We want to build an unmanned helicopter for power-line crews and forest fire teams. They inspect lines in the hills and carry hose, rope and tools to places no truck reaches. It has to lift 200 kg and stay up for 90 minutes with that load on. Take-off mass must stay under 700 kg. The clearings are tight, so with everything turning it must be able to spin on the spot inside a 7 m circle. With the blades off it has to fit our covered trailer: 5.0 m long, 1.8 m wide, 2.2 m high.

The load modules exist already and bolt on with four M10 screws on a 110 x 240 mm pattern. The pilot needs a steadied camera that can look ahead and straight down. Crews will put it down hard, so a 1.2 m/s touchdown at full weight mustn't leave anything bent, and the load mount has to survive that too. It lives outdoors and flies in rain. If the power quits in the air it must still come down under control. On the ground, someone standing beside it must be able to shut everything off with one push, but a broken wire in flight must never do that by itself.

We plan on 50 a year. I'd like to build each one for about 120,000 euros, and I don't want tooling that only pays off in the thousands. How the parts get made and who supplies them is up to you.

The designer's answer:

**What 200 kg for 90 minutes costs in power**

I budget 340 kg empty, 57 kg of fuel and the 200 kg load: 597 kg. On a 6 m disc the ideal hover power is 5,857^1.5 / √(2 × 1.225 × 28.3) = 54 kW. With 15% for uneven flow, 30 kW of blade drag and 2.5% lost in the gears, that makes about 94 kW. At the full 700 kg it would be about 111 kW, so I hold the mass well below the limit.

Batteries lose at once: 94 kW for 1.5 h is 141 kWh, or some 560 kg of cells. I take a bought turbocharged petrol engine, 104 kW continuous and 115 kW for take-off.

**Everything inside a 7 m circle**

A tail rotor of 1.1 m would have to swing behind the main one. Within 3.5 m of the mast that leaves a main rotor of about 4.6 m, whose ideal power is 70 kW before the tail takes its share. Two opposed rotors on one mast need no tail rotor and can be 6 m across. The fins end just inside the blade tips.

The hubs stand 535 mm apart. With both rotors hard on opposite 4.5° stops, the blade axes at the tips are still 535 - 3,000 × (sin 6.2° + sin 2.8°) = 64 mm apart.

**Engine ahead, fuel behind**

The engine sits ahead of the mast. Two 38-litre tanks, the battery and the radiator sit behind it. With the load on, burning all the fuel moves the balance by about 57 × 395 / 540 = 42 mm; without it, by 57 × 395 / 340 = 66 mm. The rotors must trim out either.

**One input, two opposite shafts**

One 17-tooth pinion drives two facing 60-tooth crown gears, one on each concentric shaft. That gives the opposite senses without a reversing stage, and 650 rpm at the rotors. Each rotor takes 745 N m. Four 10 mm dowels on a 52 mm radius carry it from each crown gear to its shaft at 745 / (0.052 × 4 × 78.5) = 46 MPa.

Ground spiral bevels would last longer, but they need special cutting and grinding. The cost aim decides for straight face teeth in 16MnCr5, milled gap by gap, case-hardened and tumbled. A shim sets their backlash. Engine torque at take-off power is 115,000 / 239 = 481 N m; the clutch and rubber coupling are rated for 600. The clutch holds a freewheel, so the rotors run on if the engine stops.

**Holding a blade that pulls 50 kN**

A blade of about 7.5 kg centred near 1.5 m pulls 7.5 × 1.5 × 68.1² = 52 kN. Fully hinged heads would need lag hinges and dampers. I use two-blade teetering hubs and blades that are stiff in the rotor's plane.

Each 7075 grip turns on needle bearings round a hardened spindle, and a roller thrust bearing takes the pull. One M16 tie screw then passes it to the steel hub, at 52,000 / 157 = 331 MPa. Two M14 fitted bolts hold each blade, so it comes off for the trailer.

**Reaching the upper rotor's pitch**

Links from below would have to pass through the lower hub. Instead, the upper rotor's swashplate hangs under the gearbox and moves two 12 mm rods inside the 40 mm bore of the inner shaft. Each swashplate has three servos. On a 30 mm lever, 30 N m gives 1.0 kN and the 60 N m peak gives 2.0 kN; I estimate the links need 1 to 2 kN. Yaw comes from a difference in collective pitch.

**Blades and skins at 50 a year**

The blade keeps one section from 830 mm to near the tip, so one extrusion die makes the 6061 spar. Sheet skins 0.38 mm thick and a foam core form the rest of the aerofoil. Laminated blades would need moulds and many hours.

The body shells are 3 mm ABS, vacuum-formed on one-sided tools and routed; those round the engine are flame-retardant. Forming asks for draft and soft curves. Hand-laid shells would be stiffer but dearer.

**Frame, legs and load mount**

The frame is welded from sawn square S355 tube, mostly 25 mm, with laser-cut plates. Sleeves or bosses are welded in wherever a screw clamps across a square tube.

I take 5 g as the landing case. On an even share each leg then carries 597 × 9.81 × 5 / 4 = 7.3 kN. Where the 40 x 3 tube leaves its sleeve, the stress is 7,320 × 420 / 3,003 = 1,024 MPa. Structural steel would bend, so legs and sleeves are 42CrMo4 hardened to 40 HRC. A one-piece arch could not be threaded through the frame's collars, so each arch is two half-beams that slide into a sleeve.

The load plate hangs on six struts. Each of its two 40 x 25 x 3 cross tubes sees 2,452 N × 265 mm / 2,470 mm³ = 263 MPa at 5 g, under the 355 MPa yield.

**Wires, hoses and the stop button**

Looms run in rings along both sides of the frame, and none crosses a rotor joint. Fuel pump and hoses keep mainly to the right; the tailpipe leaves on the left. A balance hose joins the tanks.

The stop button trips a latching contactor, which cuts servos, ignition and pumps. A latching type stays as it is when a switch wire breaks. If the engine stops in flight, the 30 Ah battery feeds the servos.

**Building and servicing it**

Frame and legs come first, then the bench-built gearbox, the tail, the engine bay, the electrics, the heads, the shells and last the blades. The cowl parts along the crown, so both halves come off sideways with the rotors in place.

**Check against the brief**

- 200 kg load: not shown. At 641 kg hover takes about 101 of the 104 kW continuous, before the generator's share. The power at your highest clearings must be worked out, so I need their height; tether test to follow.
- 90 minutes: 57 kg at 0.3 kg/kWh and 101 kW gives 1.9 h; to be tested.
- Under 700 kg: 597 kg by budget. A piece-by-piece estimate gives 384 kg empty, so 641 kg; to be weighed.
- 7 m circle: met, 6.0 m.
- Trailer: met, about 4.50 x 1.61 x 2.00 m with the blades off, against 5.0 x 1.8 x 2.2 m.
- Load pattern: met, four 11 mm holes on 110 x 240 mm. Only 157 mm lies between rack and ground, so deeper loads must be slung from a hook that the pilot can open; the model still lacks one. How deep are your modules?
- Camera: met; it is stabilised and tilts from 20° above level to 10° past straight down.
- 1.2 m/s touchdown: estimated good for about 1.4 m/s while the rotors still carry the weight, but only about 1 m/s if they don't, which misses the target; drop test to follow, with a load on the plate. At 641 kg a 5 g landing stresses the legs to 1,100 MPa on an even share, about yield. The gear's middle lies 90 mm ahead of the mast, so the rear legs take about a tenth more. Legs and sleeves need thicker walls, and the frame's collars a wider bore for the sleeves, worked out for the rear pair without rotor lift; being stiffer, they jolt frame and load mount harder, so both must be worked out for that too.
- Rain: the computer has a roof under the louvres and the contactor's box is sealed. The power board's leads enter its cover through five windows 30 mm high, which would let water in, so a slit silicone grommet closes each of them round its leads, and lacquer coats the board; to be tested before the first flight. The lower rotor's servos stand under the cowl's 330 mm mast opening with no sealing specified, so they need sealed cases. Years outdoors aren't proven: protection against rust and sun must be specified part by part.
- Power loss: freewheel and battery are there, but control is still open. Without engine torque, a difference in collective turns the body weakly or the wrong way, and the fins have no rudders. Yaw control must be worked out first; then the descent is to be tested.
- Stop button: missed while the rotors turn. The lower one is only about 1.4 m above the ground and reaches some 2 m beyond the button, so nobody can safely stand there; a shutdown by radio has to cover that, from a hand-held sender that works only on the ground and cuts the servos last. With the rotors at rest, one push cuts all power. A broken button lead stops nothing in flight, but it disables the button, so that is to be tested before each flight. Ignition, fuel pump and each servo still hang on a single lead, and need a second.
- 120,000 euros: not costed; bought parts, working hours and the tools' share at 50 a year must be added up before release. Formed shells, milled face gears, extruded spars and sawn tube serve it.

Weak spots that remain:

- One tie screw holds each blade, so it needs a strict inspection life, and replacing at hours that a fatigue test sets.
- The servos have no reserve at peak load. Stronger, heavier ones must be sized from measured link loads.
- At 641 kg hover takes about 101 kW, which leaves little for high ground. Thicker legs, stronger servos and a longer mast add to that mass, and some 15 kg more would take all of the engine's 104 kW continuous even before the generator's share, so mass and power must be added up again with them.
- The blades' first lag mode lies near 1.2 a turn and the tail's near 1.3; both need a vibration survey.
- The 64 mm between rotors ignores blade bending and pitch. Full opposite pitch on both hard stops would use it up at the trailing edges, so the flight computer must keep the rotors away from that. A longer mast must also raise the upper hub, by what blade bending asks; the trailer leaves 200 mm. The longer inner shaft bends more easily, so its stress and its response to the rotor's shake at two a turn must be worked out with it.
- The mast bearings last an estimated 830 hours at full power, and the face gears' flanks see an estimated 1,350 MPa at the peak; both need an endurance run, and the bearings a replacement interval well below that life.

**Not in the model below yet**

- Holding up the first flight: rotor spacing, servos and their sealing, second leads, yaw control without power, tie screw life and the radio stop.
- Holding up delivery: the legs, their sleeves and collars, the frame and the load mount under the harder jolt, protection against rust and sun, and your answers on module depth and working height.

design.py (build123d, millimetres) builds the pieces and their assembly, and ends with product, the parts list, where each made piece names the folder of its shop programs. Part 1 of 6:

FILE: design.py
"""Coaxial unmanned helicopter, 200 kg payload. z runs up the mast, the nose points to -y, the left side is +x."""
import functools
import math
from bisect import bisect
from contextlib import contextmanager
from itertools import accumulate

from build123d import *


# ---------------------------------------------------------------- skin
SKIN = 3
SEAM = 0.6  # half the gap between two shells
DRAFT, GLUE_LINE, TAPE = 0.04, 0.18, 0.08
CUSHIONS, FORMER_GAPS = (1.5, 2, 2.5, 3, 4, 5, 6), (1.3, 3.1)  # rubber washers behind the shells, and the room for those on the boom's former
WAIST_Z, OVERRUN = 820, 8  # upper and lower skin each run this far past the waist before they are trimmed
HOOD_Y, CHIN_Y, COWL_Y, BOOM_Y, BELLY_Z = -560, -850, 360, 1450, 520  # seams
# y, half width, bottom, top, fullness above, fullness below
HULL = [(-1612, 14, 806, 828, 2, 2), (-1608, 32, 782, 848, 2, 2.1), (-1598, 56, 748, 872, 2, 2.3), (-1573, 92, 700, 908, 2, 2.6), (-1503, 152, 626, 962, 2.1, 3),
        (-1390, 226, 560, 1020, 2.1, 3.3), (-1250, 306, 505, 1080, 2.2, 3.7), (-1100, 380, 464, 1136, 2.2, 4.1), (-950, 436, 442, 1182, 2.2, 4.6), (-780, 468, 432, 1220, 2.2, 5.2),
        (-560, 478, 428, 1254, 2.2, 5.4), (-150, 478, 428, 1276, 2.2, 5.4), (150, 474, 460, 1262, 2.2, 4.8), (450, 462, 548, 1226, 2.3, 3.9), (750, 426, 644, 1176, 2.4, 3.1),
        (1000, 356, 706, 1128, 2.4, 2.6), (1250, 236, 744, 1082, 2.2, 2.2), (BOOM_Y, 158, 754, 1052, 2, 2), (1480, 151, 755, 1048, 2, 2)]
# as above, with the height of the widest line
BOOM = [(1420, 165, 753, 1056, 2, 2.1, WAIST_Z), (BOOM_Y, 158, 754, 1052, 2, 2.1, WAIST_Z), (1600, 136, 758, 1034, 2, 2, 834), (1850, 118, 763, 1008, 2, 2, 850), (2300, 96, 774, 964, 2, 2, 852), (2700, 76, 786, 924, 2, 2, 850),
        (2810, 62, 796, 906, 2, 2, 850), (2865, 42, 813, 888, 2, 2, 850), (2885, 22, 830, 870, 2, 2, 850), (2891, 9, 842, 858, 2, 2, 850)]
BEAK_Z = 750  # flat underside of the nose
BOW = [(760, -547, 520, 780), (420, -620, 520, 170)]  # the cheeks: height, middle and half axes of two level ellipses
INTAKE_HALF, INTAKE_DRAFT, CHEEK_R, BEAK_R = 208, 6, 12, 9
PEDESTAL = [(870, -1297, 128, 293), (940, -1305, 106, 251), (1005, -1306, 86, 204), (1066, -1303, 66, 155)]  # under the satellite antennas: height, middle, half axes
PEDESTAL_R = 10
GILLS, GILL_W, GILL_FIRST, GILL_LAST = 7, 11.1, ((250, -1160), (330, -1138)), ((258, -860), (404, -882))  # seen from above
LOUVRES, LOUVRE_Y, LOUVRE_PITCH, LOUVRE_L = 6, -1110, 50, 190
VENTS, VENT_FIRST, VENT_LAST = 7, ((406, 495), (414, 495)), ((379, 695), (387, 695))  # in the rear cowl, over the radiator; seen from above
SEAM_TAB, SEAM_TAB_Y, SEAM_SCREW_Z = (26, 482, 538, 7), (-450, -220), 498  # width, bottom, top, thickness; they join flank and belly
MAST_HOLE, SPINE_Y = 330, (-500, 300)  # the cowl parts along the crown, where two tabs join its halves
FLANK_EDGE = [(-140, BELLY_Z - 10), (-130, 568), (COWL_Y + 10, 650)]  # y, z: behind it the underside is open
BELLY_END_Y = -165
PAN_OPENING = [(452, 340), (440, 470), (380, 700), (320, 840), (276, 1010)]  # half width, y
LEG_HOLE = (54, 86, 12)  # width, height, how far its middle lies above the leg's
TAB_Y = (-1470, -1230, -960, -700, -440, -90, 280, 450, 880)  # shell screws, above and below the waist
TAB = (26, 62, 6.35)
TAB_SCREW_DZ = 14
GRILLE_T, GRILLE_BOTTOM_Z, GRILLE_TOP_ROW_Z = 1.9, 443, 716
GRILLE_TAB = (24, 36, 23)  # width, height, and its screw below the top
EXHAUST_NOTCH = (150, -200)  # in the belly: width, and the middle of its round end
GRILLE_SLOT, GRILLE_PITCH, GRILLE_ROWS, GRILLE_COLUMNS = (32, 9), (56, 23), 7, 7

# ---------------------------------------------------------------- tail
TAIL_Z = 850
TAIL_TUBE, TAIL_TUBE_Y = (114, 1.5), (586, 2620)  # the tail's first mode lies at 1.3 a turn of the rotors
BUMPER_Y = 2360
TAIL_SPAR, SPAR_Y = (32, 2), 2570
PLANE_CHORD, PLANE_THICK, PLANE_NOSE_Y, PLANE_WALL = 285, 0.19, 2480, 2.4
PLANE_ROOT = [(2470, 91), (2520, 85), (2580, 81), (2680, 77.5), (2775, 70)]  # clears the boom: y and x
RIB_X, RIB_T = 100, 9.53
FRAME_W, FRAME_WALL = 48, 2.6  # the frames inside the boom
FIN_X = 690
FIN = [(2150, 490), (2890, 650), (2860, 1130), (2200, 1190)]  # corners, y and z
FIN_CORNER = 140
FIN_LAYERS = [(-6, 0, 0, 0), (4, 3, 6, 2), (13, 12, 24, 9), (20, 32, 56, 24), (25, 70, 100, 52)]  # distance from the middle; set back at the nose, the trailing edge, top and bottom
PLANE_TIP_X = FIN_X - FIN_LAYERS[-1][0]
SPAR_END_X, FIN_CORE = FIN_X + 20, (200, 60)  # the spar runs on into a core in each fin
FLANGE = [(114.5, 0, 0.5), (150, 0, 0.5), (150, 6, 0.5), (121, 6), (121, 44, 0.5), (114.5, 44, 1)]  # holds the tail tube
FLANGE_PCD, FLANGE_BOLT_Z, FLANGE_SLIT, FLANGE_BAND = 137, 16, (6.35, 22), (25, 18, 1.2)  # a band clamp closes the slit hub on the tube: its place, width and thickness
BULKHEAD_Y, BULKHEAD_T = (586, 925), 3.04

# ---------------------------------------------------------------- landing gear
GEAR_Y, TRACK = -90, 1560  # the gear is symmetric about this station
SKID, SKID_STRAIGHT, SKID_TIP, SKID_RISE, SKID_BEND_R = (40, 2), 1800, 100, 28, 120
LEG, LEG_BEND_R = (40, 3), 170
SPRING_HRC = 40
ARCH_Z, ARCH_SPAN, FOOT_SPAN, SHOULDER_X = 520, 1380, 1600, 545
LEG_INNER_X, LEG_PIN_X, LEG_PLUG = 70, 305, (26, 20)  # the plug's cone leads a leg into its sleeve: its tip and length
SLEEVE, SLEEVE_L, LEG_COLLAR, COLLAR_X = (46, 2.6), 720, (52, 2.8, 68), 286  # the sleeve is only bolted into the frame's collars
RAIL, RAIL_UP = (38, 1.5), 298  # measured up the side, from the skid
BRACE, FOOT_BRACE, RAIL_BRACE = (25, 2), (140, 130), (110, 100)  # along the skid or rail, and up the leg
WHEEL, WHEEL_UP = (75, 28), 80
AXLE_BOSS = (15.8, 44)
SKID_LUG_Y, SKID_LUG_T = -130, 7.94
WELD_GAP, HOLE_SAW = 0.1, {38: 25.4 * (1 + 1 / 2), 40: 25.4 * (1 + 37 / 64)}  # the inch cutter for a saddle on each tube

# ---------------------------------------------------------------- frame, mostly hidden
TUBE, HEAVY_TUBE, BEAM = (25, 1.5, 3), (25, 2.5, 3), (30, 2, 4)  # side, wall, corner
CRUSH_SLEEVE = (8, 1.2)  # welded in wherever a screw clamps across a square tube, and dressed flush
FRAME_X, LOW_Z, TOP_Z, SUB_Z, DECK_Z = 275, 562.5, 900, 412.5, 785
LOW_Y, TOP_Y = (CHIN_Y, 670), (-400, 950)
POST_Y, PORTAL_Y, DROP_Y, TANK_BEAM_Y, SILENCER_BEAM_Y = (-190, 190, 587.5), -760, (-110, 190), (260, 530), 95
FIREWALL_TAB_Z = (620, 850)
DIAGONAL_RUN, FRONT_DIAGONAL = 280, (-725, -375)
DIAGONALS = [(-140, 1), (525, -1), (640, 1)]  # foot, and which way it leans
GEARBOX_BEAM_Y, ENGINE_BEAM_Y, MOUNT_X = 187.5, -700, 120
BEARER_Y, BEARER_X, BEARER_L = -370, 240, 65  # the engine's rear mounts stand wide, beside its output: it rolls about a line through the coupling
BOSS_D = 17.8
PORTAL_HALF, OUTRIGGER_L, NOSE_ARM_X, NOSE_ARM_END_Y = 420, 125, 120, -1400
RAIL_BOLT_X, DECK_BOLT_Y = 395, (-920, -1370)
DECK_T, GEAR_PLATE_T, LUG_T = 3.04, 3.04, 4.76
PAN_POST_Y, PAN_POST_D = (-540, -240), 14
FIREWALL_T, FIREWALL_BOTTOM, FIREWALL_GAP, FIREWALL_SEAL = 0.46, 545, 5, (14, 5)  # it follows the skin at this gap; depth and width of the seal on its arch
FIREWALL_NOTCH = (66, 600)  # for the exhaust: width and top
FIREWALL_SCREW_X, FIREWALL_HOLE = 200, 36
TRAY_Y, TRAY_BOLT_Y = (610, 905), (650, 860)
PAN_SCREW = 5
LOOM_AT, LOOM_PITCH, LOOM_REAR_Y = (335, 970), 9, (622, 892)  # a loom of three cables by five runs along each side
LOOM_GUIDE_Y, LOOM_RING, LOOM_GUIDE_T = (240, 570), (62, 76), 3.04

# ---------------------------------------------------------------- payload rack
RACK_X, RACK_Y, RACK_Z, RACK_BAR_X = 355, 175, 170, 90
RACK_CROSS = (40, 3, 4)  # width, wall and corner of the two tubes that carry the payload; as high as the others
STRUT, STRUT_TOP_Y, STRUT_FLAT, STRUT_EYE = (22, 2), (-420, 520), 40, 14
SWAY_X, STRUT_KINDS = (125, 240), ("Front strut", "Rear strut", "Sway strut")  # the last two of the six struts keep the rack from swinging
STRUT_LUG = (40, 36, 22)  # base, height, height of its hole
RACK_PLATE, PAYLOAD_HOLES = (205, 4.76), (110, 240)  # four M10
CAMERA_Y, CAMERA_Z, CAMERA_D = -277, 122, 95

# ---------------------------------------------------------------- gearbox: heights are from the input axis
INPUT_Z = 1000
MODULE, PINION_TEETH, CROWN_TEETH, PRESSURE_ANGLE, BACKLASH = 4, 17, 60, 25, 0.36
PINION = (MODULE, PINION_TEETH, PRESSURE_ANGLE)
CROWN_R, CROWN_TIP_H, CROWN_ROOT_H, CROWN_BACK_H, CROWN_WEB = (112, 135), 31.5, 38.6, 50, 10
CROWN_SECTIONS = 7  # along a tooth, whose flanks twist
CROWN_PCD, CROWN_WINDOWS = 104, (178, 40, 6)
CROWN_PIN, CROWN_PIN_DEPTH, CROWN_PIN_ANGLE = (10, 18), 6, 22.5  # four dowels take a rotor's torque
CASE_OD, CASE_ID, CASE_H, CASE_FLAT, CASE_PCD, INPUT_BORE, INPUT_PCD = 310, 276, 62, 146, 293, 84, 94
COVER_TOP_H, NECK_H, NECK_D, NECK_PCD, GUIDE_TOP_H = 78, 122, 134, 123, 158  # the neck ends below the shaft's nut, so that a hook spanner reaches it
MAST_SEAT, SPIGOT, INPUT_SEAT = 109.985, 275.85, 67.98  # bearing seats M7
MAST_JOURNAL, INPUT_JOURNAL = 80.01, 40.01  # k5
COVER = [(MAST_SEAT, 64, 0.5), (258, 64), (258, 52), (SPIGOT, 52, 1), (SPIGOT, 54.5), (270.5, 54.5), (270.5, 58.65), (SPIGOT, 58.65), (SPIGOT, CASE_H), (CASE_OD, CASE_H, 0.5), (CASE_OD, 70, 0.5),
         (276, 70), (276, COVER_TOP_H, 0.5), (NECK_D, COVER_TOP_H), (NECK_D, NECK_H, 0.5), (MAST_SEAT, NECK_H, 0.5), (MAST_SEAT, 110), (102, 110), (102, 82), (MAST_SEAT, 82)]
MAST_BEARING, MAST_BEARING_H = (80, 110, 16), (66, 110)  # 71916 AC, back to back
MESH_SHIM = (80.05, 100, 0.5)  # under the first bearing; it is chosen to set the backlash
SHOULDER_H = MAST_BEARING_H[0] - MESH_SHIM[2]
OUTER_D, INNER_D, INNER_BORE = 75, 55, 40
SHAFT_FOOT = [(69.98, 42, 0.5), (69.98, CROWN_BACK_H), (122, CROWN_BACK_H, 0.5), (122, 62, 0.5), (90, 62), (90, SHOULDER_H), (MAST_JOURNAL, SHOULDER_H), (MAST_JOURNAL, 123), (77, 123), (77, 127.15), (80, 127.15), (80, 142, 1.5), (OUTER_D, 142)]  # with the thread M80 x 2
OUTER_TOP_H, SLEEVE_END_H, OUTER_BORE = 480, 372, 57
INNER_Z, INNER_LEAD_IN = (510, 1985), 2
PINION_FACE, INPUT_BEARING, INPUT_BEARING_AT = (110, 137), (40, 68, 15), (141, 200)  # 6008; distances from the mast
SPLINE, SPLINE_AT, SPLINE_PLAY = (1.25, 26, 20), (252, 295), 0.04  # module, teeth and pressure angle; it ends inside the clutch's hub, which the end screw clamps
SPLINE_D = SPLINE[0] * (SPLINE[1] + 2)
PINION_SHAFT = [(0, PINION_FACE[0]), (76, PINION_FACE[0], 0.5), (76, PINION_FACE[1], 0.5), (50, PINION_FACE[1]), (50, 141), (INPUT_JOURNAL, 141), (INPUT_JOURNAL, 215), (37.5, 215), (37.5, 216.85), (INPUT_JOURNAL, 216.85),
                (INPUT_JOURNAL, 236), (29.2, 236), (29.2, SPLINE_AT[0]), (SPLINE_D, SPLINE_AT[0]), (SPLINE_D, SPLINE_AT[1], 1), (0, SPLINE_AT[1])]
INPUT_HOUSING = [(INPUT_SEAT, 139, 0.5), (83.96, 139, 0.8), (83.96, 141), (80.8, 141), (80.8, 143.65), (83.96, 143.65), (83.96, CASE_FLAT), (106, CASE_FLAT, 0.5), (106, 156, 0.5), (80, 156),
                 (80, 234, 0.5), (INPUT_SEAT, 234, 0.5), (INPUT_SEAT, 200), (62, 200), (62, 156), (INPUT_SEAT, 156)]
INPUT_LEAD_IN = 0.8
HUB_END = SPLINE_AT[1] + 1
CLUTCH_AT, COUPLING_AT, FLANGE_AT, COUPLING_PCD = (236, 315), (315, 351), 356, 100
DRIVE_PIN = [(0, -13), (10, -13, 0.9), (10, -3.15), (7.8, -3.15), (7.8, 0), (22, 0, 0.4), (22, 5, 0.4), (16, 5), (16, 35, 1.5), (0, 35)]
LUG_W, LUG_END_R, LUG_WALL, LUG_FOOT, LUG_SCREW_DZ = 40, 14, 16, 18, (-14, 16)
OIL_PORT, NECK_PORT = (108, 58), (180, 136)  # in a cover: radius and angle; above the bearings: angle and height
CASE_PORTS = {"Speed pickup": (0, 34.7), "Oil thermometer": (180, -40), "Oil jet": (-40, 0), "Level glass": (90, -42)}  # angle and height
PICKUP_GAP = 1.2  # from the ends of the upper crown gear's teeth

SWASH_H, SWASH_TRAVEL, SWASH_R = 266, 21, 118
GUIDE_D, BALL_D, BALL_W = 85, 106, 48
GUIDE = [(95, 143, 0.5), (108, 143), (108, 126.5), (110.03, 126.5), (110.03, NECK_H + 1.55), (115.2, NECK_H + 1.55), (115.2, NECK_H), (NECK_D, NECK_H, 0.5), (NECK_D, GUIDE_TOP_H, 0.5), (92, GUIDE_TOP_H), (92, 221),
         (84.94, 221), (84.94, 311), (81.5, 311), (81.5, 314.15), (84.94, 314.15), (84.94, 321, 0.5), (77, 321), (77, 153), (95, 153)]  # its skirt is centred by the outer bearing
SWASH_BEARING, SWASH_PCD = (140, 175, 18), 124  # 61828
FIXED_BALL_Z, TURNING_BALL_Z, EAR = -35, -6, (10, 12)  # an ear's reach beyond its ball, and its thickness
SERVO_H, SERVO_R, LEVER_L, LEVER_T, SERVO_ANGLES = 126, 83, 30, 10, (90, 210, 330)
SERVO_CASE, SERVO_SCREWS = (66, 130, 33, 120, 93), [(76, 42), (120, 42), (76, 108)]
SERVO_SOCKET, SERVO_SQUARE = (142, 82, 152), (14, 9)  # the output's square: flats, height
EYE_BALL_W, EYE_NUT = 16, 25  # rod end ISO 12240-4 M6: width of its ball; from the ball to the end of the barrel
BARREL_D, SHORT_LINK, LONG_LINK, PITCH_LINK = 11, 105, 156, 130
HINGE_BUSH = (8, 10, 12)
LINK_W, SCISSOR_L, SCISSOR_R, SCISSOR_ANGLE = 15.8, 62, 62, 45
COLLAR_H, COLLAR = 333, (96, 89, 20)  # diameter, across its flats, height
ROD_D, ROD_Y, ROD_Z, ROD_TRAVEL = 12, 11.5, (483, 1885), 22
ARM_R, ARM_Z, ARM = 90, (587, 1795), (18, 30, 8)  # the balls' heights; thickness, height, and the ball below its top
PLUG_Z, PLUG_H = (523, 642, 1730, 1846), 20
MAST_TOP_Z = 2000
MAST_SLEEVE, MAST_SLEEVE_END = (55.1, 65), 14  # round the upper slots: bore and outside; how far it runs past its two bolts
MAST_CAP = [(0, -14), (39.9, -14, 1), (39.9, 0), (INNER_D, 0, 0.4), (INNER_D, 7, 1), (36, 7), (36, MAST_TOP_Z - INNER_Z[1], 2), (0, MAST_TOP_Z - INNER_Z[1])]
CAP_SCREW_DZ = -7
ROD_GUIDE = [(0, -PLUG_H / 2), (39.8, -PLUG_H / 2, 1), (39.8, PLUG_H / 2, 1), (0, PLUG_H / 2)]

# ---------------------------------------------------------------- rotors
# At 650 rpm each blade pulls with 50 kN. The rotors are stiff in their plane: a blade's first lag mode lies near 1.2 a turn, so they need no dampers.
LOWER_HUB_Z, UPPER_HUB_Z, ROTOR_R, AZIMUTH = 1385, 1920, 3000, 87
CONE, UNDERSLING, UPPER_TEETER_POSE = 1.7, 28, 1
TEETER = 4.5  # each way: the pads stop the blades short of the fins and of the other rotor
DELTA_3 = 60  # a horn's ball lies outboard of the teeter hinge, so that flapping takes pitch off: the full 8 degrees of cyclic tilt a disc by 4
HUB_FACE, HUB_CHEEK, HUB_ROOM, HUB_NECK_D, HUB_FLOOR = 96, 15, 6, 60, -30
HUB_TOP, HUB_EDGE_R, HUB_FLAT = UNDERSLING + 21, 8, (20, 34)  # a neck stands on a flat of the barrel: how far that lies from the mast's skin, and half its width
WINDOW_FLAT = 17.5  # half the seat of a bush's flange
TEETER_PAD, PAD_SCREW, PAD_SADDLE_D = (11, 38, 16), (5, 13), 76  # its depth in the hub, width and height
TRUNNION_RING, TRUNNION_BOSS, TRUNNION_PLAY = (3.5, 30), (32, 12), 0.1  # wall and height; a boss's flat and reach
MAST_KEY, KEYSEAT, KEYWAY, KEY_ANGLE = (8, 7, 32), 4, 3.3, 45  # two keys DIN 6885 A drive each ring; their depths in mast and ring, and how far they trail the pins
TEETER_BUSH, LOCK_PIN, LOCK_PIN_AT = (20, 23, 16.5, 30, 1.5), (4, 30), 6  # bore, outside, length, flange and its thickness
TRUNNION = [(0, -7.5), (19.98, -7.5, 0.8), (19.98, 28.5, 0.8), (0, 28.5)]  # from the shaft's skin; h6 once it is plated
GRIP_WASHER, GRIP_FLOAT = (40.2, 48, 1.5), 0.4  # the grip's end float, with its tie screw tight
HORN_T, HORN_PCD, HORN_R, HORN_DOWEL = 12, 57.5, (37, 11), (4, 16)
HORN_AT = HUB_FACE + GRIP_WASHER[2] + GRIP_FLOAT
HORN_ARM = round((HORN_AT - EYE_BALL_W / 2) / math.tan(math.radians(DELTA_3)))
GRIP_AT, THRUST_AT, FORK_AT, GRIP_END, BOLT_AT, BOLT_SPACING = HORN_AT + HORN_T, 216, 256, 318, 290, 52
FORK = (84, 78, 36)  # width, height, gap
GRIP_SEAT, CUP_SEAT = 46.94, 62.94  # drawn cups are pressed in
GRIP_D, GRIP_BORE, GRIP_SHOULDERS, NIPPLE_AT = 68, 45, (136, 195), 165
RING_BORE, FORK_BORE = 68.3, 70  # the spindle's O-ring seals in the first, and passes clear of the fork's slot and bolt holes in the second
RING_LEAD_AT, RING_LEAD_ANGLE, RING_LEAD_R = 250, 15, 2  # the O-ring's lead-in to ISO 3601-2, with rounded edges, lies where the bore is closed all round
RING_LEAD = [(FORK_BORE, RING_LEAD_AT + (FORK_BORE - RING_BORE) / 2 / math.tan(math.radians(RING_LEAD_ANGLE))), (RING_BORE, RING_LEAD_AT)]
GRIP = [(GRIP_SEAT, GRIP_AT, 0.5), (GRIP_D, GRIP_AT, 0.5), (GRIP_D, 196), (77, 206), (77, 228), (110, 250), (110, GRIP_END, 2), (FORK_BORE, GRIP_END), *RING_LEAD, (RING_BORE, THRUST_AT), (GRIP_SEAT, THRUST_AT),
        (GRIP_SEAT, GRIP_SHOULDERS[1]), (GRIP_BORE, GRIP_SHOULDERS[1]), (GRIP_BORE, GRIP_SHOULDERS[0]), (GRIP_SEAT, GRIP_SHOULDERS[0])]
SPINDLE = [(25, 66), (39.99, 66, 0.8), (39.99, 235), (68, 235, 0.4), (68, 240), (65.1, 240), (65.1, 242.65), (68, 242.65), (68, 245, 0.5), (16.5, 245), (16.5, 228.5), (25, 226)]  # an O-ring in its head keeps the grease in
SPINDLE_END = SPINDLE[8][1]
CHORD, THICKNESS, AXIS_AT = 190, 0.12, 47.5  # the nose of a NACA 0012; it is pitched about its quarter chord, and balances within 3 mm of it
BLADE_AT, TIP_L, CUFF_AT = 830, 110, 322
FLANK, BLADE_EDGE = (70, 10.7), 0.45  # where the straight flanks begin, and half the thickness there and at the trailing edge
BLADE_SKIN, BOND, SPAR_WALL, LAP = 0.38, 0.1, 1.7, 16
SPAR_CELL, NOSE_WEIGHT = (17.5, 6.8), (9, 10.5)  # the front of the spar's hollow; the rod's diameter and its place behind the nose
NOSE_PINS, NOSE_PIN, TIP_PIN_AT, TIP_SPIGOT, BALANCE_WASHER = (2800, 2825, 2850), (4, 14), 2878, 40, (5.3, 14, 5)
TONGUE, TONGUE_X, TONGUE_PINS, BLADE_PIN = (32, 18, 170), -4, (855, 880, 905), (8, 22)
ROOT_FRONT, ROOT_REAR = [(37, 322), (36, 440), (26, 822)], [(-42, 345), (-52, 440), (-72, 640), (-95, 822)]  # the root beam's edges: ahead of the pitch axis, and from the mast
ROOT_POCKET, ROOT_WEB, ROOT_BEVEL_AT = [(23, 350), (15, 770), (-70, 770), (-55, 640), (-27, 350)], 4, 640
CUFF = [(CUFF_AT, 100, 47, 0), (440, 114, 43, 0.1), (560, 138, 38, 0.35), (700, 174, 33, 0.72), (BLADE_AT, CHORD, 32, 1)]  # station, chord, thickness, blend
CUFF_EDGE = 3.2  # foam fills no thinner trailing edge

# ---------------------------------------------------------------- engine bay and equipment
BUFFER = (50, 40)
EXHAUST, EXHAUST_X, EXHAUST_Z, EXHAUST_START_Y, EXHAUST_BEND_R = (45, 1.5), -20, 660, -440, 100
EXHAUST_WRAP, BELLOWS, EXHAUST_CLAMP, STUB_L = (55, 4.9), (56, 120), (-9, 20, 1.5), 16  # the clamp's ends, from the pipe's, and its band
INTERCOOLER, INTERCOOLER_EARS, EAR_Y = (35, 235, -835, -775, 590, 722), (75, 160), -770  # behind the grille
CHARGE_D, CHARGE_OUT, CHARGE_IN, AIR_FILTER = 40, (55, -710, 700), (200, -826, 800), (100, 180)  # the ends of the engine's charge pipes
SILENCER_Z, SILENCER_D, SILENCER_X, SILENCER_BOLT_X, TAILPIPE_END_X = 325, 130, (-75, 190), (-30, 150), 405
TANK, TANK_AT, TANK_R, TANK_WALL = (250, 360, 470), (130, 395), 40, 3.5  # 38 litres each
TANK_PAD, TANK_HOLE, OUTLET_DROP = (110, 25, 3), 45, 42
TANK_Z = LOW_Z + TUBE[0] / 2 + TANK_PAD[2]
FILLER_L, FILLER_CUP, FILLER_HOLE = 174, (86, 50), 90  # the right tank is filled through the rear cowl, and the left one through it
BOARD, BOARD_HOLES, BOARD_AT, STANDOFF = (150, 110, 1.6), (140, 100), (110, 760), 10
PLUG_PEG, FUSE_PEG = 4.5, 24.4  # from the board's edge to the pegs of the plugs and of the main fuses
PORTS, SUPPLY_PORTS = (-56, -38, -20, 20, 38, 56), (7, 17)  # the board's plugs on its front and rear edges, and its plus and minus terminals on each side of its middle
REAR_LOADS = ("fuel pump", "computer b", "ground", "computer a", "ignition", "oil pump")
BATTERY, BATTERY_AT, CONTACTOR, CONTACTOR_AT, CONTACTOR_STUDS = (180, 230, 130), (-130, 757), (40, 130, 70), (229, 760), (-40, 0, 40)
COMPUTER_BUFFER, ROOF, ROOF_POSTS, ROOF_POST = (15, 15), (220, 200, 1.9), [(x, y) for x in (-90, 90) for y in (-1215, -1040)], (8, 100)  # the roof keeps the louvres' rain off the computer
COMPUTER, COMPUTER_AT, RADIO, RADIO_AT = (170, 120, 60), (0, -1130), (110, 90, 36), (0, -1320)
PUMP, PUMP_X, PUMP_Z, PUMP_HOLES = (150, 60, 70), 140, 770, [(x, y) for x in (-60, 60) for y in (-45, 45)]  # bolted through two bars of the frame


# ---------------------------------------------------------------- standard parts and bought units
CAP_HEAD = {3: (5.5, 2.5), 4: (7, 3), 5: (8.5, 4), 6: (10, 5), 8: (13, 6), 10: (16, 8), 16: (24, 14)}  # ISO 4762: head, key
BUTTON_HEAD = {5: (9.5, 2.75, 3), 6: (10.5, 3.3, 4)}  # ISO 7380: head, height, key
HEXAGON = {4: (7, 2.8, 3.2, 5), 5: (8, 3.5, 4.7, 6.2), 6: (10, 4, 5.2, 7), 8: (13, 5.3, 6.8, 9.2), 10: (16, 6.4, 8.4, 11.4), 14: (21, 8.8, 12.8, 17)}  # flats; head; lock nut's hexagon and height
PANEL_NUT = {12: (15, 2.5), 22: (26, 2.5)}
BOLT_THREADS = {"M8x65": 12, "M8x75": 12, "M8x85": 12, "M8x135": 16, "M10x40": 12, "M10x65": 18, "M10x70": 20, "M10x105": 18, "M14x100": 23}  # of the fitted bolts
WASHERS = {3: (3.2, 9, 0.8), 6: (6.4, 18, 1.6)}  # ISO 7093
LEVER_WASHER = (6.4, 22, 4)
EYE = (20, 6.75, 12.7, 36, 22)  # ISO 12240-4 M6: eye, its width, ball, length, thread
SHAFT_NUT = (80, 105, 15)  # KMK 16, with a locking insert
GRIP_NEEDLES, GRIP_NEEDLES_AT, GRIP_SEAL, GRIP_THRUST = (40, 47, 20), (GRIP_SHOULDERS[0] - 20, GRIP_SHOULDERS[1]), (40, 47, 4), (40, 68, 19)
MAST_NEEDLES, MAST_SEAL, FOOT_SEAL, OUTER_SEAL, INPUT_SEAL = (55, 63, 20), (55, 68, 8), (55, 63, 5), (75, 95, 10), (40, 68, 7)
CLUTCH_D, COUPLING_D, ENGINE_FLANGE = 170, 150, (130, 14)
CRANK_Z, CRANKCASE, CRANKCASE_Y, CYLINDER_Y, CYLINDER_STAGGER = 925, (210, 220), (-860, -470), (-750, -580), 10
PLENUM_Z, TURBO_Y, INLET_Y, FOOT_T = 1085, (-500, -590), -640, 10
RADIATOR, RADIATOR_Y, RADIATOR_POST, RADIATOR_HOLES, FAN = (500, 380, 60), 795, (14, 146), (486, (625, 885)), (350, 45)  # for 45 kW; it lies over the open underside
RADIATOR_TOP = TOP_Z + TUBE[0] / 2 - RADIATOR_POST[1]
COOLANT_X, COOLANT_Y, COOLANT_Z, OIL_STUBS = (226, 316), (-662, 665), 735, [(225, 715), (225, 745)]  # the stubs' ends and the hoses' run
EXPANSION_TANK = (-170, -475, 1030, 1120)  # the highest point of the circuit
STRAP, STRAP_X = (40, 1.2), 190
FLANGE_T, STUD_L = 3, 12  # of a bought box; of a fitting that is held by a nut inside the skin
SATELLITE, RADOME, ROD_ANTENNA, ALTIMETER, WHIP_L = (75, 25), (118, 130), (20, 165), (100, 80), 135
LATCH, STOP_SWITCH, SOCKET_D, BLISTER, MARKER, VENT_OUTLET = (45, 45), (55, 45), 46, (40, 20, 9), (18, 8), (17, 3)
LATCH_REACH, LATCH_SQUARE, TONGUE_Z, STRIKE_PAD = 60, 5, (-12.4, -15), (22, 10.5)  # inside the skin
CAMERA_BASE, CAMERA_BALL_W = (70, 8), 60

# ================================================================ sketches and features that many pieces share
UP = (Align.CENTER, Align.CENTER, Align.MIN)
DOWN = (Align.CENTER, Align.CENTER, Align.MAX)
PITCH = {3: 0.5, 4: 0.7, 5: 0.8, 6: 1, 8: 1.25, 10: 1.5, 12: 1.75, 14: 2, 16: 2}
CLEAR = {3: 3.4, 4: 4.5, 5: 5.5, 6: 6.6, 8: 9, 10: 11, 12: 13, 16: 16.5}


def polar(r, angle):
    return r * math.cos(math.radians(angle)), r * math.sin(math.radians(angle))


def facing(point, way, across=None):
    """A place at the point whose z runs this way."""
    return Plane(point, x_dir=across, z_dir=way).location


def slab(x0, x1, y0, y1, z0, z1):
    return Solid.make_box(x1 - x0, y1 - y0, z1 - z0, Plane((x0, y0, z0)))


def outline(points, plane=Plane.XY):
    """A polygon; a third number rounds that corner."""
    face = Face(Wire.make_polygon([p[:2] for p in points]))
    for p in points:
        if len(p) > 2:
            face = face.fillet_2d(p[2], [min(face.vertices(), key=lambda v: math.dist((v.X, v.Y), p[:2]))])
    return plane * (face if face.normal_at().Z > 0 else -face)


def half_section(points):
    """The half section of a turned piece from (diameter, z); a third number chamfers that corner."""
    plain, corners = [Vector(p[0] / 2, 0, p[1]) for p in points], []
    for k, (p, here) in enumerate(zip(points, plain)):
        corners += [here + (plain[(k + s) % len(plain)] - here).normalized() * p[2] for s in (-1, 1)] if len(p) > 2 else [here]
    return Face(Wire.make_polygon(corners))


def ring_section(bore, outside, z0, z1, edge=0.0):
    corner = (edge,) if edge else ()
    return half_section([(bore, z0, *corner), (outside, z0, *corner), (outside, z1, *corner), (bore, z1, *corner)])


def holes(places, d, depth):
    """Holes into the active piece, along -z of each place."""
    with Locations(*places):
        Cylinder(d / 2, depth, align=DOWN, mode=Mode.SUBTRACT)


def tapped(places, size, depth):
    """Blind tapped holes, drilled three pitches deeper."""
    core, floor = round(size - PITCH[size], 1), -depth - 3 * PITCH[size]
    tool = Solid.revolve(half_section([(0, 0), (size, 0), (size, -depth), (core, -depth), (core, floor), (0, floor - 0.3 * core)]), 360, Axis.Z)
    with Locations(*places):
        add(tool, mode=Mode.SUBTRACT)


def reamed(places, d, depth):
    """Blind reamed holes, drilled a little deeper."""
    core, floor = d - 0.2, -depth - 0.6
    tool = Solid.revolve(half_section([(0, 0), (d, 0), (d, -depth), (core, -depth), (core, floor), (0, floor - 0.3 * core)]), 360, Axis.Z)
    with Locations(*places):
        add(tool, mode=Mode.SUBTRACT)


def two_eyes(far, radii):
    """Into the active sketch: a circle at the origin, a smaller one at far, and their tangents."""
    lean = math.degrees(math.acos((radii[0] - radii[1]) / far.length))
    eyes = list(zip((Vector(), far), radii))
    for centre, r in eyes:
        add(Face(Wire.make_circle(r, Plane(centre))))
    add(outline([tuple(centre + far.normalized().rotate(Axis.Z, s * lean) * r)[:2] for s in (1, -1) for centre, r in eyes[::s]]))


def circle_of(diameter, count, z, start=0, way=1):
    return [facing((*polar(diameter / 2, start + 360 * k / count), z), (0, 0, way)) for k in range(count)]


def naca(x, chord, thick):
    """Half the thickness of a NACA four-digit section, x from its nose."""
    s = x / chord
    return 5 * thick * chord * (0.2969 * math.sqrt(s) - 0.126 * s - 0.3516 * s ** 2 + 0.2843 * s ** 3 - 0.1015 * s ** 4)


def aerofoil(chord, thick, nose, edge=0.6):
    """A symmetric section whose nose lies at x = nose and points to +x; the trailing edge is 2 x edge thick."""
    xs = [chord * (k / 14) ** 2 for k in range(15)]
    top = [Vector(nose - x, naca(x, chord, thick) + (edge - naca(chord, chord, thick)) * x / chord) for x in xs]
    skin = Edge.make_spline([*top[::-1], *(Vector(p.X, -p.Y) for p in top[1:])], parameters=list(range(29)))
    return Face(Wire([skin, Edge.make_line(skin @ 1, skin @ 0)]))


# ================================================================ skin
def arch(row, side):
    """Points and end tangents of half a section, from the widest line at mid over the crown; power 2 is an ellipse, 6 nearly square."""
    y, half, bottom, top, above, below, mid = row
    high, power = (top - mid, above) if side > 0 else (bottom - mid, below)
    lean = min(DRAFT * abs(high), 0.6 * half)
    turns = [k * math.pi / 400 for k in range(401)]
    rise = [abs(math.sin(t)) ** (2 / power) if 0 < k < 400 else 0 for k, t in enumerate(turns)]
    fine = [Vector((half - lean * r) * math.copysign(abs(math.cos(t)) ** (2 / power), math.cos(t)), y, mid + high * r) for t, r in zip(turns, rise)]
    run = [0, *accumulate((b - a).length for a, b in zip(fine, fine[1:]))]
    spots = [(bisect(run, s := run[-1] * k / 12) - 1, s) for k in range(1, 12)]
    points = [fine[0], *(fine[i] + (fine[i + 1] - fine[i]) * ((s - run[i]) / (run[i + 1] - run[i])) for i, s in spots), fine[-1]]
    return points, [Vector(-lean, 0, way * high).normalized() * (run[-1] / 12) for way in (1, -1)]


def faired(rows, shares):
    """Rows at these shares of the length, with their slopes, on curves that pass through the given rows and never overshoot them."""
    steps = [math.hypot(b[0] - a[0], b[1] - a[1]) for a, b in zip(rows, rows[1:])]
    rates = [[(v - u) / h for u, v in zip(a, b)] for a, b, h in zip(rows, rows[1:], steps)]
    slopes = [rates[0], *([2 * p * q / (p + q) if p * q > 0 else 0 for p, q in zip(a, b)] for a, b in zip(rates, rates[1:])), rates[-1]]
    for share in shares:
        s, k = share * sum(steps), 0
        while k < len(steps) - 1 and s > steps[k]:
            s, k = s - steps[k], k + 1
        t, h = s / steps[k], steps[k]
        ends = list(zip(rows[k], rows[k + 1], slopes[k], slopes[k + 1]))
        rate = [6 * t * (1 - t) * (b - a) / h + (1 - t) * (1 - 3 * t) * p + t * (3 * t - 2) * q for a, b, p, q in ends]
        yield [(1 + 2 * t) * (1 - t) ** 2 * a + t * (1 - t) ** 2 * h * p + t * t * (3 - 2 * t) * b + t * t * (t - 1) * h * q for a, b, p, q in ends], [r / rate[0] for r in rate]


def lofted(rows, shares, wall, sides):
    """A smooth body along y, or the room inside a wall. sides: 1 is what lies above the widest line, -1 what lies below."""
    wires = []
    for row, slope in faired(rows, shares):
        shift, edges = wall * slope[1] / math.hypot(1, slope[1]), []
        for side in sides:
            (points, ways), (ahead, _) = arch(row, side), arch([value + 0.1 * rate for value, rate in zip(row, slope)], side)
            outs = [Vector(1, 0, 0), *(Vector(0, side, 0).cross(b - a).normalized() for a, b in zip(points, points[2:])), Vector(-1, 0, 0)]
            rates = [(q - p).dot(out) / 0.1 for p, q, out in zip(points, ahead, outs)]
            points = [p + (0, shift, 0) + out * (rate * shift - wall * math.hypot(1, rate)) for p, out, rate in zip(points, outs, rates)]
            points[0].Z = points[-1].Z = row[-1] + slope[-1] * shift
            edges.append(Edge.make_spline(points, ways, parameters=list(range(13)), scale=False))
        wires.append(Wire(edges if len(edges) == 2 else [edges[0], Edge.make_line(edges[0] @ 1, edges[0] @ 0)]))
    return Solid.make_loft(wires)


@functools.cache
def hull(side, wall=0):
    """The fuselage above (1) or below (-1) the waist."""
    return lofted([(*row, WAIST_Z - side * OVERRUN) for row in HULL], [(k / 35) ** 1.5 for k in range(36)], wall, [side])


@functools.cache
def boom(wall=0):
    return lofted(BOOM, [1 - (1 - k / 21) ** 1.8 for k in range(22)], wall, [1, -1])


def oval(z, y, a, b):
    return Wire([Edge.make_ellipse(a, b, Plane((0, y, z)), 90, 450) if a >= b else Edge.make_ellipse(b, a, Plane((0, y, z), x_dir=(0, 1, 0)))])


@functools.cache
def pedestal(wall=0):
    with BuildPart() as part:
        add(Solid.make_loft([oval(z, y, a - 1.04 * wall, b - 1.24 * wall) for z, y, a, b in PEDESTAL]))
        if wall:
            split(bisect_by=Plane.XY.offset(PEDESTAL[-1][0] - wall), keep=Keep.BOTTOM)
        fillet(part.edges().sort_by(Axis.Z)[-1], PEDESTAL_R - wall)
    return part.solid()


def bow(wall):
    """The slanted front of the cheeks: straight lines between two level ellipses."""
    turns, wires = [math.pi * k / 24 for k in range(25)], []
    at = lambda t, z, y, a, b: Vector(a * math.cos(t), y - b * math.sin(t), z)
    for row in BOW:
        outs = [(at(t + 0.01, *row) - at(t - 0.01, *row)).cross(at(t, *BOW[1]) - at(t, *BOW[0])).normalized() for t in turns]
        points = [at(t, *row) - Vector(n.X, n.Y) * wall / (1 - n.Z ** 2) for t, n in zip(turns, outs)]
        wires.append(Wire([Edge.make_spline(points, parameters=turns), Edge.make_line(points[-1], points[0])]))
    return Solid.make_loft(wires, ruled=True)


@functools.cache
def underside(wall=0):
    """The lower fuselage with the flat beak and the cheeks."""
    return hull(-1, wall) - (slab(-510, 510, -1700, BOW[1][1] - 10, BOW[1][0] + 1, BEAK_Z + wall) - bow(wall))


def beak(wall, end, top):
    """The underside of the nose up to top, with its edge rounded into the hull in four facets."""
    rim = (hull(-1) & slab(-600, 600, -1700, end, BEAK_Z, WAIST_Z)).edges().group_by(Axis.Z)[0].sort_by(SortBy.LENGTH)[-1]
    skin, spots, sections = hull(-1).faces().sort_by(SortBy.AREA)[-1], [0.5 + 0.5 * math.copysign(abs(k / 20) ** 1.5, k) for k in range(-20, 21)], []
    for point in (rim @ s for s in spots):
        normal = skin.normal_at(point + (0, 0, BEAK_R / 2))
        out, turn = Vector(normal.X, normal.Y).normalized(), math.acos(-normal.Z)
        centre, reach = point - out * BEAK_R * math.tan(turn / 2) + (0, 0, BEAK_R), (BEAK_R - wall) / math.cos(turn / 10)
        corners = [centre + (out * math.sin(angle) - (0, 0, math.cos(angle))) * reach for angle in (turn * (k + 0.5) / 5 for k in range(4))]
        sections.append([*corners, corners[-1] + (out / math.tan(0.8 * turn) + (0, 0, 1)) * (top - corners[-1].Z)])
    curves = [Edge.make_spline(list(points), parameters=spots) for points in zip(*sections)]
    return Solid.make_loft([Wire([curve, Edge.make_line(curve @ 1, curve @ 0)]) for curve in curves], ruled=True)


def chin_body(wall=0):
    """The front of the underside, with the intake between the cheeks."""
    end, top, lean = CHIN_Y + 40, BOW[0][0] - 0.5, math.tan(math.radians(INTAKE_DRAFT))
    mouth = outline([(side * (INTAKE_HALF + wall + lean * drop), BEAK_Z - drop) for side, drop in ((-1, -50), (1, -50), (1, 350), (-1, 350))], Plane.XZ.offset(1400))
    cheeks = (bow(wall) - Solid.extrude(mouth, (0, 1000, 0))).solids()
    cheeks = [cheek.fillet(CHEEK_R - wall, [cheek.edges().sort_by_distance((0, -1400, 600)).filter_by(lambda edge: edge.bounding_box().size.Z > 100)[0]]) for cheek in cheeks]
    return (hull(-1, wall) & slab(-600, 600, -1700, end, 300, 900)) - (slab(-510, 510, -1700, end + 5, BOW[1][0] + 1, top) - beak(wall, end + 20, top + 1) - cheeks)


@functools.cache
def on_skin(point, way):
    """Where a ray from inside leaves the skin: a place whose z points out."""
    skin = hull(1) if point[2] > WAIST_Z else underside()
    spot, normal = max(skin.find_intersection_points(Axis(point, way)), key=lambda hit: hit[0].dot(Vector(way)))
    normal = normal if normal.dot(Vector(way)) > 0 else -normal
    across = Vector(0, 0, 1).cross(normal) if abs(normal.Z) < 0.95 else normal.cross(Vector(0, 1, 0))
    return facing(spot, normal, across)


def row_of_slots(first, last, count):
    """The two ends of each slot on both sides, seen from above."""
    ends = [[tuple(a + (b - a) * k / (count - 1) for a, b in zip(p, q)) for p, q in zip(first, last)] for k in range(count)]
    return [[(side * x, y) for x, y in pair] for side in (1, -1) for pair in ends]


def gills():
    return row_of_slots(GILL_FIRST, GILL_LAST, GILLS) + [[(x * LOUVRE_L / 2, LOUVRE_Y + k * LOUVRE_PITCH) for x in (-1, 1)] for k in range(LOUVRES)]


def vents():
    return row_of_slots(VENT_FIRST, VENT_LAST, VENTS)


def shell(outside, room, *box):
    return (outside & slab(*box)) - room


def slots(pairs, width, z0, z1):
    """Upright slots through the active piece."""
    with BuildSketch(Plane.XY.offset(z0), mode=Mode.PRIVATE) as sketch:
        for a, b in pairs:
            SlotArc(Edge.make_line(a, b), width)
    extrude(sketch.sketch, amount=z1 - z0, dir=(0, 0, 1), mode=Mode.SUBTRACT)


def through_skin(places, d):
    holes([place * Pos(0, 0, 8) for place in places], d, 20)


@functools.cache
def tab_place(side, y):
    """On the waist at y: z points out, level; y points up."""
    spot = on_skin((0, y, WAIST_Z + TAB_SCREW_DZ), (side, 0, 0))
    out = Plane(spot).z_dir
    return facing((spot.position.X, y, WAIST_Z), (out.X, out.Y, 0), (-out.Y, out.X, 0))


def waist_screws(level, y0, y1, sides=(1, -1)):
    """The shell screws above (1) or below (-1) the waist, between two seams."""
    found = []
    for tab in (tab_place(side, y) for side in sides for y in TAB_Y if y0 < y < y1):
        way = Plane(tab).z_dir
        spot = on_skin(tuple((tab * Pos(0, level * TAB_SCREW_DZ, -30)).position), tuple(way))
        found.append(facing(spot.position, way))
    return found


def fittings(kind):
    """Places on the skin of what is fitted to it."""
    both = lambda y, z: [on_skin((0, y, z), (side, 0, 0)) for side in (1, -1)]
    below = lambda x, y: on_skin((x, y, 600), (0, 0, -1))
    above = lambda x, y: on_skin((x, y, 900), (0, 0, 1))
    return {"whip": lambda: both(-1383, 842)[:1], "hood latch": lambda: both(-515, 1032), "rear latch": lambda: both(320, 1034), "plug": lambda: both(-620, 590),
            "switch": lambda: both(-808, 782), "radome": lambda: [below(-130, -665)], "rod": lambda: [below(-225, -680)], "altimeter": lambda: [below(0, -360)],
            "marker": lambda: both(-1108, 850), "vent": lambda: both(448, 729), "seam": lambda: [place for y in SEAM_TAB_Y for place in both(y, SEAM_SCREW_Z)],
            "hood blister": lambda: [above(x, -980) for x in (140, -140)], "cowl blister": lambda: [above(30, -450)],
            "satellite": lambda: [Pos(0, y, PEDESTAL[-1][0]) for y in (-1402, -1318)], "ring top": lambda: [above(0, BOOM_Y - 14)], "ring bottom": lambda: [on_skin((0, BOOM_Y - 14, 800), (0, 0, -1))],
            "pan": lambda: [facing(below(x, y).position, (0, 0, -1)) for x in (FRAME_X, -FRAME_X) for y in PAN_POST_Y]}[kind]()


def spine_tab(y):
    """On the crown at y: z points out, and y to the left."""
    return on_skin((0, y, 900), (0, 0, 1)) * Rot(0, 0, 90)


def spine_screws(side):
    return [facing(on_skin(tuple((tab * Pos(0, side * TAB_SCREW_DZ, -30)).position), tuple(Plane(tab).z_dir)).position, Plane(tab).z_dir) for tab in map(spine_tab, SPINE_Y)]


def cowl_screws(side):
    return waist_screws(1, HOOD_Y, COWL_Y, [side]) + spine_screws(side)


def cowl_fittings(side):
    return [place for kind in ("hood latch", "rear latch", "cowl blister") for place in fittings(kind) if place.position.X * side > 0]


def make_hood():
    with BuildPart() as part:
        add((hull(1) & slab(-600, 600, -1700, HOOD_Y - SEAM, WAIST_Z + SEAM, 1400)) + pedestal())
        add(hull(1, SKIN) + pedestal(SKIN), mode=Mode.SUBTRACT)
        slots(gills(), GILL_W, 880, 1300)
        through_skin(waist_screws(1, -1700, HOOD_Y), CLEAR[5])
        through_skin(fittings("whip") + fittings("satellite") + fittings("hood blister") + fittings("marker"), 12.5)
    return part.part


def cowl(side):
    """Comes off sideways with the rotors in place; gearbox, servos and the coolant's filler lie under it."""
    with BuildPart() as part:
        add(shell(hull(1), hull(1, SKIN), *sorted((side * SEAM, side * 600)), HOOD_Y + SEAM, COWL_Y - SEAM, WAIST_Z + SEAM, 1400))
        holes([Pos(0, 0, 1400)], MAST_HOLE, 300)
        through_skin(cowl_screws(side), CLEAR[5])
        through_skin(cowl_fittings(side), 12.5)
    return part.part


def make_left_cowl():
    return cowl(1)


def make_right_cowl():
    return cowl(-1)


def make_rear_cowl():
    with BuildPart() as part:
        add(shell(hull(1), hull(1, SKIN), -600, 600, COWL_Y + SEAM, BOOM_Y - SEAM, WAIST_Z + SEAM, 1400))
        slots(vents(), GILL_W, 940, 1100)
        holes([Pos(*filler_at(-1), 1300)], FILLER_HOLE, 150)
        through_skin(waist_screws(1, COWL_Y, BOOM_Y) + fittings("ring top"), CLEAR[5])
    return part.part


def make_chin():
    with BuildPart() as part:
        add(shell(chin_body(), chin_body(SKIN), -600, 600, -1700, CHIN_Y - SEAM, 300, WAIST_Z - SEAM))
        through_skin(waist_screws(-1, -1700, CHIN_Y), CLEAR[5])
    return part.part


def flank_cuts():
    """What is routed from a flank, seen from the side: the notch for the leg, and all behind and below its lower edge."""
    width, height, rise = LEG_HOLE
    y, top = GEAR_Y - ARCH_SPAN / 2, ARCH_Z + rise + height / 2
    notch = [(y - width / 2, BELLY_Z - 10), (y + width / 2, BELLY_Z - 10), (y + width / 2, top, width / 2 - 1), (y - width / 2, top, width / 2 - 1)]
    return [notch, [FLANK_EDGE[0], (*FLANK_EDGE[1], 15), FLANK_EDGE[2], (COWL_Y + 10, BELLY_Z - 10)]]


def flank(side):
    with BuildPart() as part:
        add(shell(underside(), underside(SKIN), *sorted((side * 20, side * 600)), CHIN_Y + SEAM, COWL_Y - SEAM, BELLY_Z + SEAM, WAIST_Z - SEAM))
        for cut in flank_cuts():
            extrude(outline(cut, Plane.YZ), amount=600, both=True, mode=Mode.SUBTRACT)
        through_skin(waist_screws(-1, CHIN_Y, COWL_Y, [side]), CLEAR[5])
        through_skin([fittings("plug")[side < 0]], 12.5)
        through_skin([fittings("switch")[side < 0]], 22.5)
    return part.part


def make_left_flank():
    return flank(1)


def make_right_flank():
    return flank(-1)

def belly_cuts():
    """The slots in the belly, seen from below, with their widths: for the legs, for the front struts of the rack, and round the hot exhaust."""
    y = GEAR_Y - ARCH_SPAN / 2
    foot, head = strut_ends(1, 0)
    at = lambda z: foot + (head - foot) * ((z - foot.Z) / (head.Z - foot.Z))
    return [([((s * 410, y), (s * 500, y)) for s in (1, -1)], LEG_HOLE[0]), ([tuple((s * at(z).X, at(z).Y) for z in (425, 460)) for s in (1, -1)], 44),
            ([((EXHAUST_X, EXHAUST_NOTCH[1]), (EXHAUST_X, BELLY_END_Y + 20))], EXHAUST_NOTCH[0])]


def make_belly():
    with BuildPart() as part:
        add(shell(underside(), underside(SKIN), -600, 600, CHIN_Y + SEAM, BELLY_END_Y, 300, BELLY_Z - SEAM))
        for pairs, width in belly_cuts():
            slots(pairs, width, 400, 540)
        through_skin(fittings("pan") + fittings("seam"), CLEAR[5])
        through_skin(fittings("radome") + fittings("rod") + fittings("altimeter"), 12.5)
    return part.part


def make_seam_tab():
    """Bonded to a flank, it laps inside the belly; drawn on the left, about y = 0."""
    width, bottom, top, thick = SEAM_TAB
    y = SEAM_TAB_Y[0]
    place = Pos(0, -y, 0) * fittings("seam")[0]
    spots = [on_skin((0, y, z), (1, 0, 0)) for z in (bottom, (bottom + top) / 2, top)]
    outer, inner = (Edge.make_three_point_arc(*(Vector(p.X, 0, p.Z) for p in ((spot * Pos(0, 0, -SKIN - depth)).position for spot in spots))) for depth in (0.12, thick))
    with BuildPart() as part:
        extrude(Face(Wire([outer, Edge.make_line(outer @ 1, inner @ 1), inner, Edge.make_line(inner @ 0, outer @ 0)])), amount=width / 2, both=True)
        add(place * Pos(0, 0, -22) * Solid.make_cylinder(6, 16))  # a boss covers the screw's point
        holes([place], 3.7, 20)
    return part.part


def pan_opening():
    rim = [(*p, 60) if k else p for k, p in enumerate(PAN_OPENING)]
    return [*rim, *((-p[0], *p[1:]) for p in rim[::-1])]


def make_rear_pan():
    with BuildPart() as part:
        add(shell(hull(-1), hull(-1, SKIN), -600, 600, COWL_Y + SEAM, BOOM_Y - SEAM, 300, WAIST_Z - SEAM))
        extrude(outline(pan_opening(), Plane.XY.offset(400)), amount=400, mode=Mode.SUBTRACT)
        through_skin(waist_screws(-1, COWL_Y, BOOM_Y) + fittings("ring bottom"), CLEAR[5])
        through_skin(fittings("vent"), 12.5)
    return part.part


def grille_screws():
    """Two in the front cross tube, and two in tabs under the nose arms."""
    return [(side * x, z) for x, z in ((STRAP_X, LOW_Z), (NOSE_ARM_X, DECK_Z - TUBE[0] - GRILLE_TAB[2])) for side in (1, -1)]


def make_grille():
    """Lies in x and z as fitted, back at y = 0."""
    slope = math.tan(math.radians(INTAKE_DRAFT))
    top, low = INTAKE_HALF - 1.5, INTAKE_HALF - 1.5 + slope * (BEAK_Z - GRILLE_BOTTOM_Z)
    with BuildPart() as part:
        with BuildSketch(Plane.XZ):
            add(outline([(-low, GRILLE_BOTTOM_Z, 3), (low, GRILLE_BOTTOM_Z, 3), (top, BEAK_Z - 1.5, 3), (-top, BEAK_Z - 1.5, 3)]))
            with Locations([((k - (GRILLE_COLUMNS - 1 - row % 2) / 2) * GRILLE_PITCH[0], GRILLE_TOP_ROW_Z - row * GRILLE_PITCH[1]) for row in range(GRILLE_ROWS) for k in range(GRILLE_COLUMNS - row % 2)]):
                SlotOverall(*GRILLE_SLOT, mode=Mode.SUBTRACT)
            with Locations(grille_screws()):
                Circle(CLEAR[5] / 2, mode=Mode.SUBTRACT)
        extrude(amount=GRILLE_T)
    return part.part


# ================================================================ tail
def boom_half(side):
    with BuildPart() as part:
        add(shell(boom(), boom(SKIN), *sorted((side * GLUE_LINE / 2, side * 300)), BOOM_Y + SEAM, 3000, 700, 1100))
        holes([facing((side * 150, SPAR_Y, TAIL_Z), (side, 0, 0))], TAIL_SPAR[0] + 2, 150)
    return part.part


def make_left_boom_skin():
    return boom_half(1)


def make_right_boom_skin():
    return boom_half(-1)


def boom_underside():
    """A point of the boom's keel, and the way out."""
    spot, normal = min(boom().find_intersection_points(Axis((0, BUMPER_Y, TAIL_Z), (0, 0, -1))), key=lambda hit: hit[0].Z)
    return spot, normal if normal.Z < 0 else -normal


def boom_frame(y):
    """A rim that lies against the boom's skins, a web, and a hub for the tail tube."""
    across = lambda width: slab(-300, 300, y - width / 2, y + width / 2, 700, 1100)
    rim = (boom(SKIN + 0.12) & across(FRAME_W)) - boom(SKIN + FRAME_WALL)
    hub = facing((0, y - FRAME_W / 2, TAIL_Z), (0, 1, 0)) * Solid.make_cylinder(TAIL_TUBE[0] / 2 + FRAME_WALL, FRAME_W)
    return rim + (boom(SKIN + 1) & across(FRAME_WALL)) + hub


def make_boom_former():
    """Carries the joint of boom and body on the tail tube."""
    with BuildPart() as part:
        add(boom_frame(BOOM_Y))
        for place in fittings("ring top") + fittings("ring bottom"):
            add(place * Pos(0, 0, -20) * Solid.make_cylinder(6, 18) & boom(SKIN + 1))
        holes([facing((x, BOOM_Y + 5, z), (0, 1, 0)) for x, z in ((0, 975), (106, 850), (-106, 850))], 70, 10)
        holes([facing((0, BOOM_Y + 30, TAIL_Z), (0, 1, 0))], TAIL_TUBE[0] + 0.3, 60)
        holes(fittings("ring top") + fittings("ring bottom"), 3.7, 22)
    return part.part


def make_tail_block():
    """Joins tail tube, spar and boom skins."""
    with BuildPart() as part:
        add(boom_frame(SPAR_Y))
        add(facing((-150, SPAR_Y, TAIL_Z), (1, 0, 0)) * Solid.make_cylinder(TAIL_SPAR[0] / 2 + FRAME_WALL, 300) & boom(SKIN + 1))
        holes([facing((0, SPAR_Y + 30, TAIL_Z), (0, 1, 0))], TAIL_TUBE[0] + 0.3, 60)
        holes([facing((150, SPAR_Y, TAIL_Z), (1, 0, 0))], TAIL_SPAR[0] + 0.3, 300)
    return part.part


def round_tube(size, z0, z1):
    return Solid.revolve(ring_section(size[0] - 2 * size[1], size[0], z0, z1), 360, Axis.Z)


def make_tail_tube():
    """Along z, which is the aircraft's y."""
    with BuildPart() as part:
        add(round_tube(TAIL_TUBE, *TAIL_TUBE_Y))
        holes([facing((70, 0, y + BULKHEAD_T + FLANGE_BOLT_Z), (1, 0, 0)) for y in BULKHEAD_Y], 8.2, 140)
        holes([facing((70, 0, SPAR_Y), (1, 0, 0))], TAIL_SPAR[0] + 0.5, 140)
    return part.part
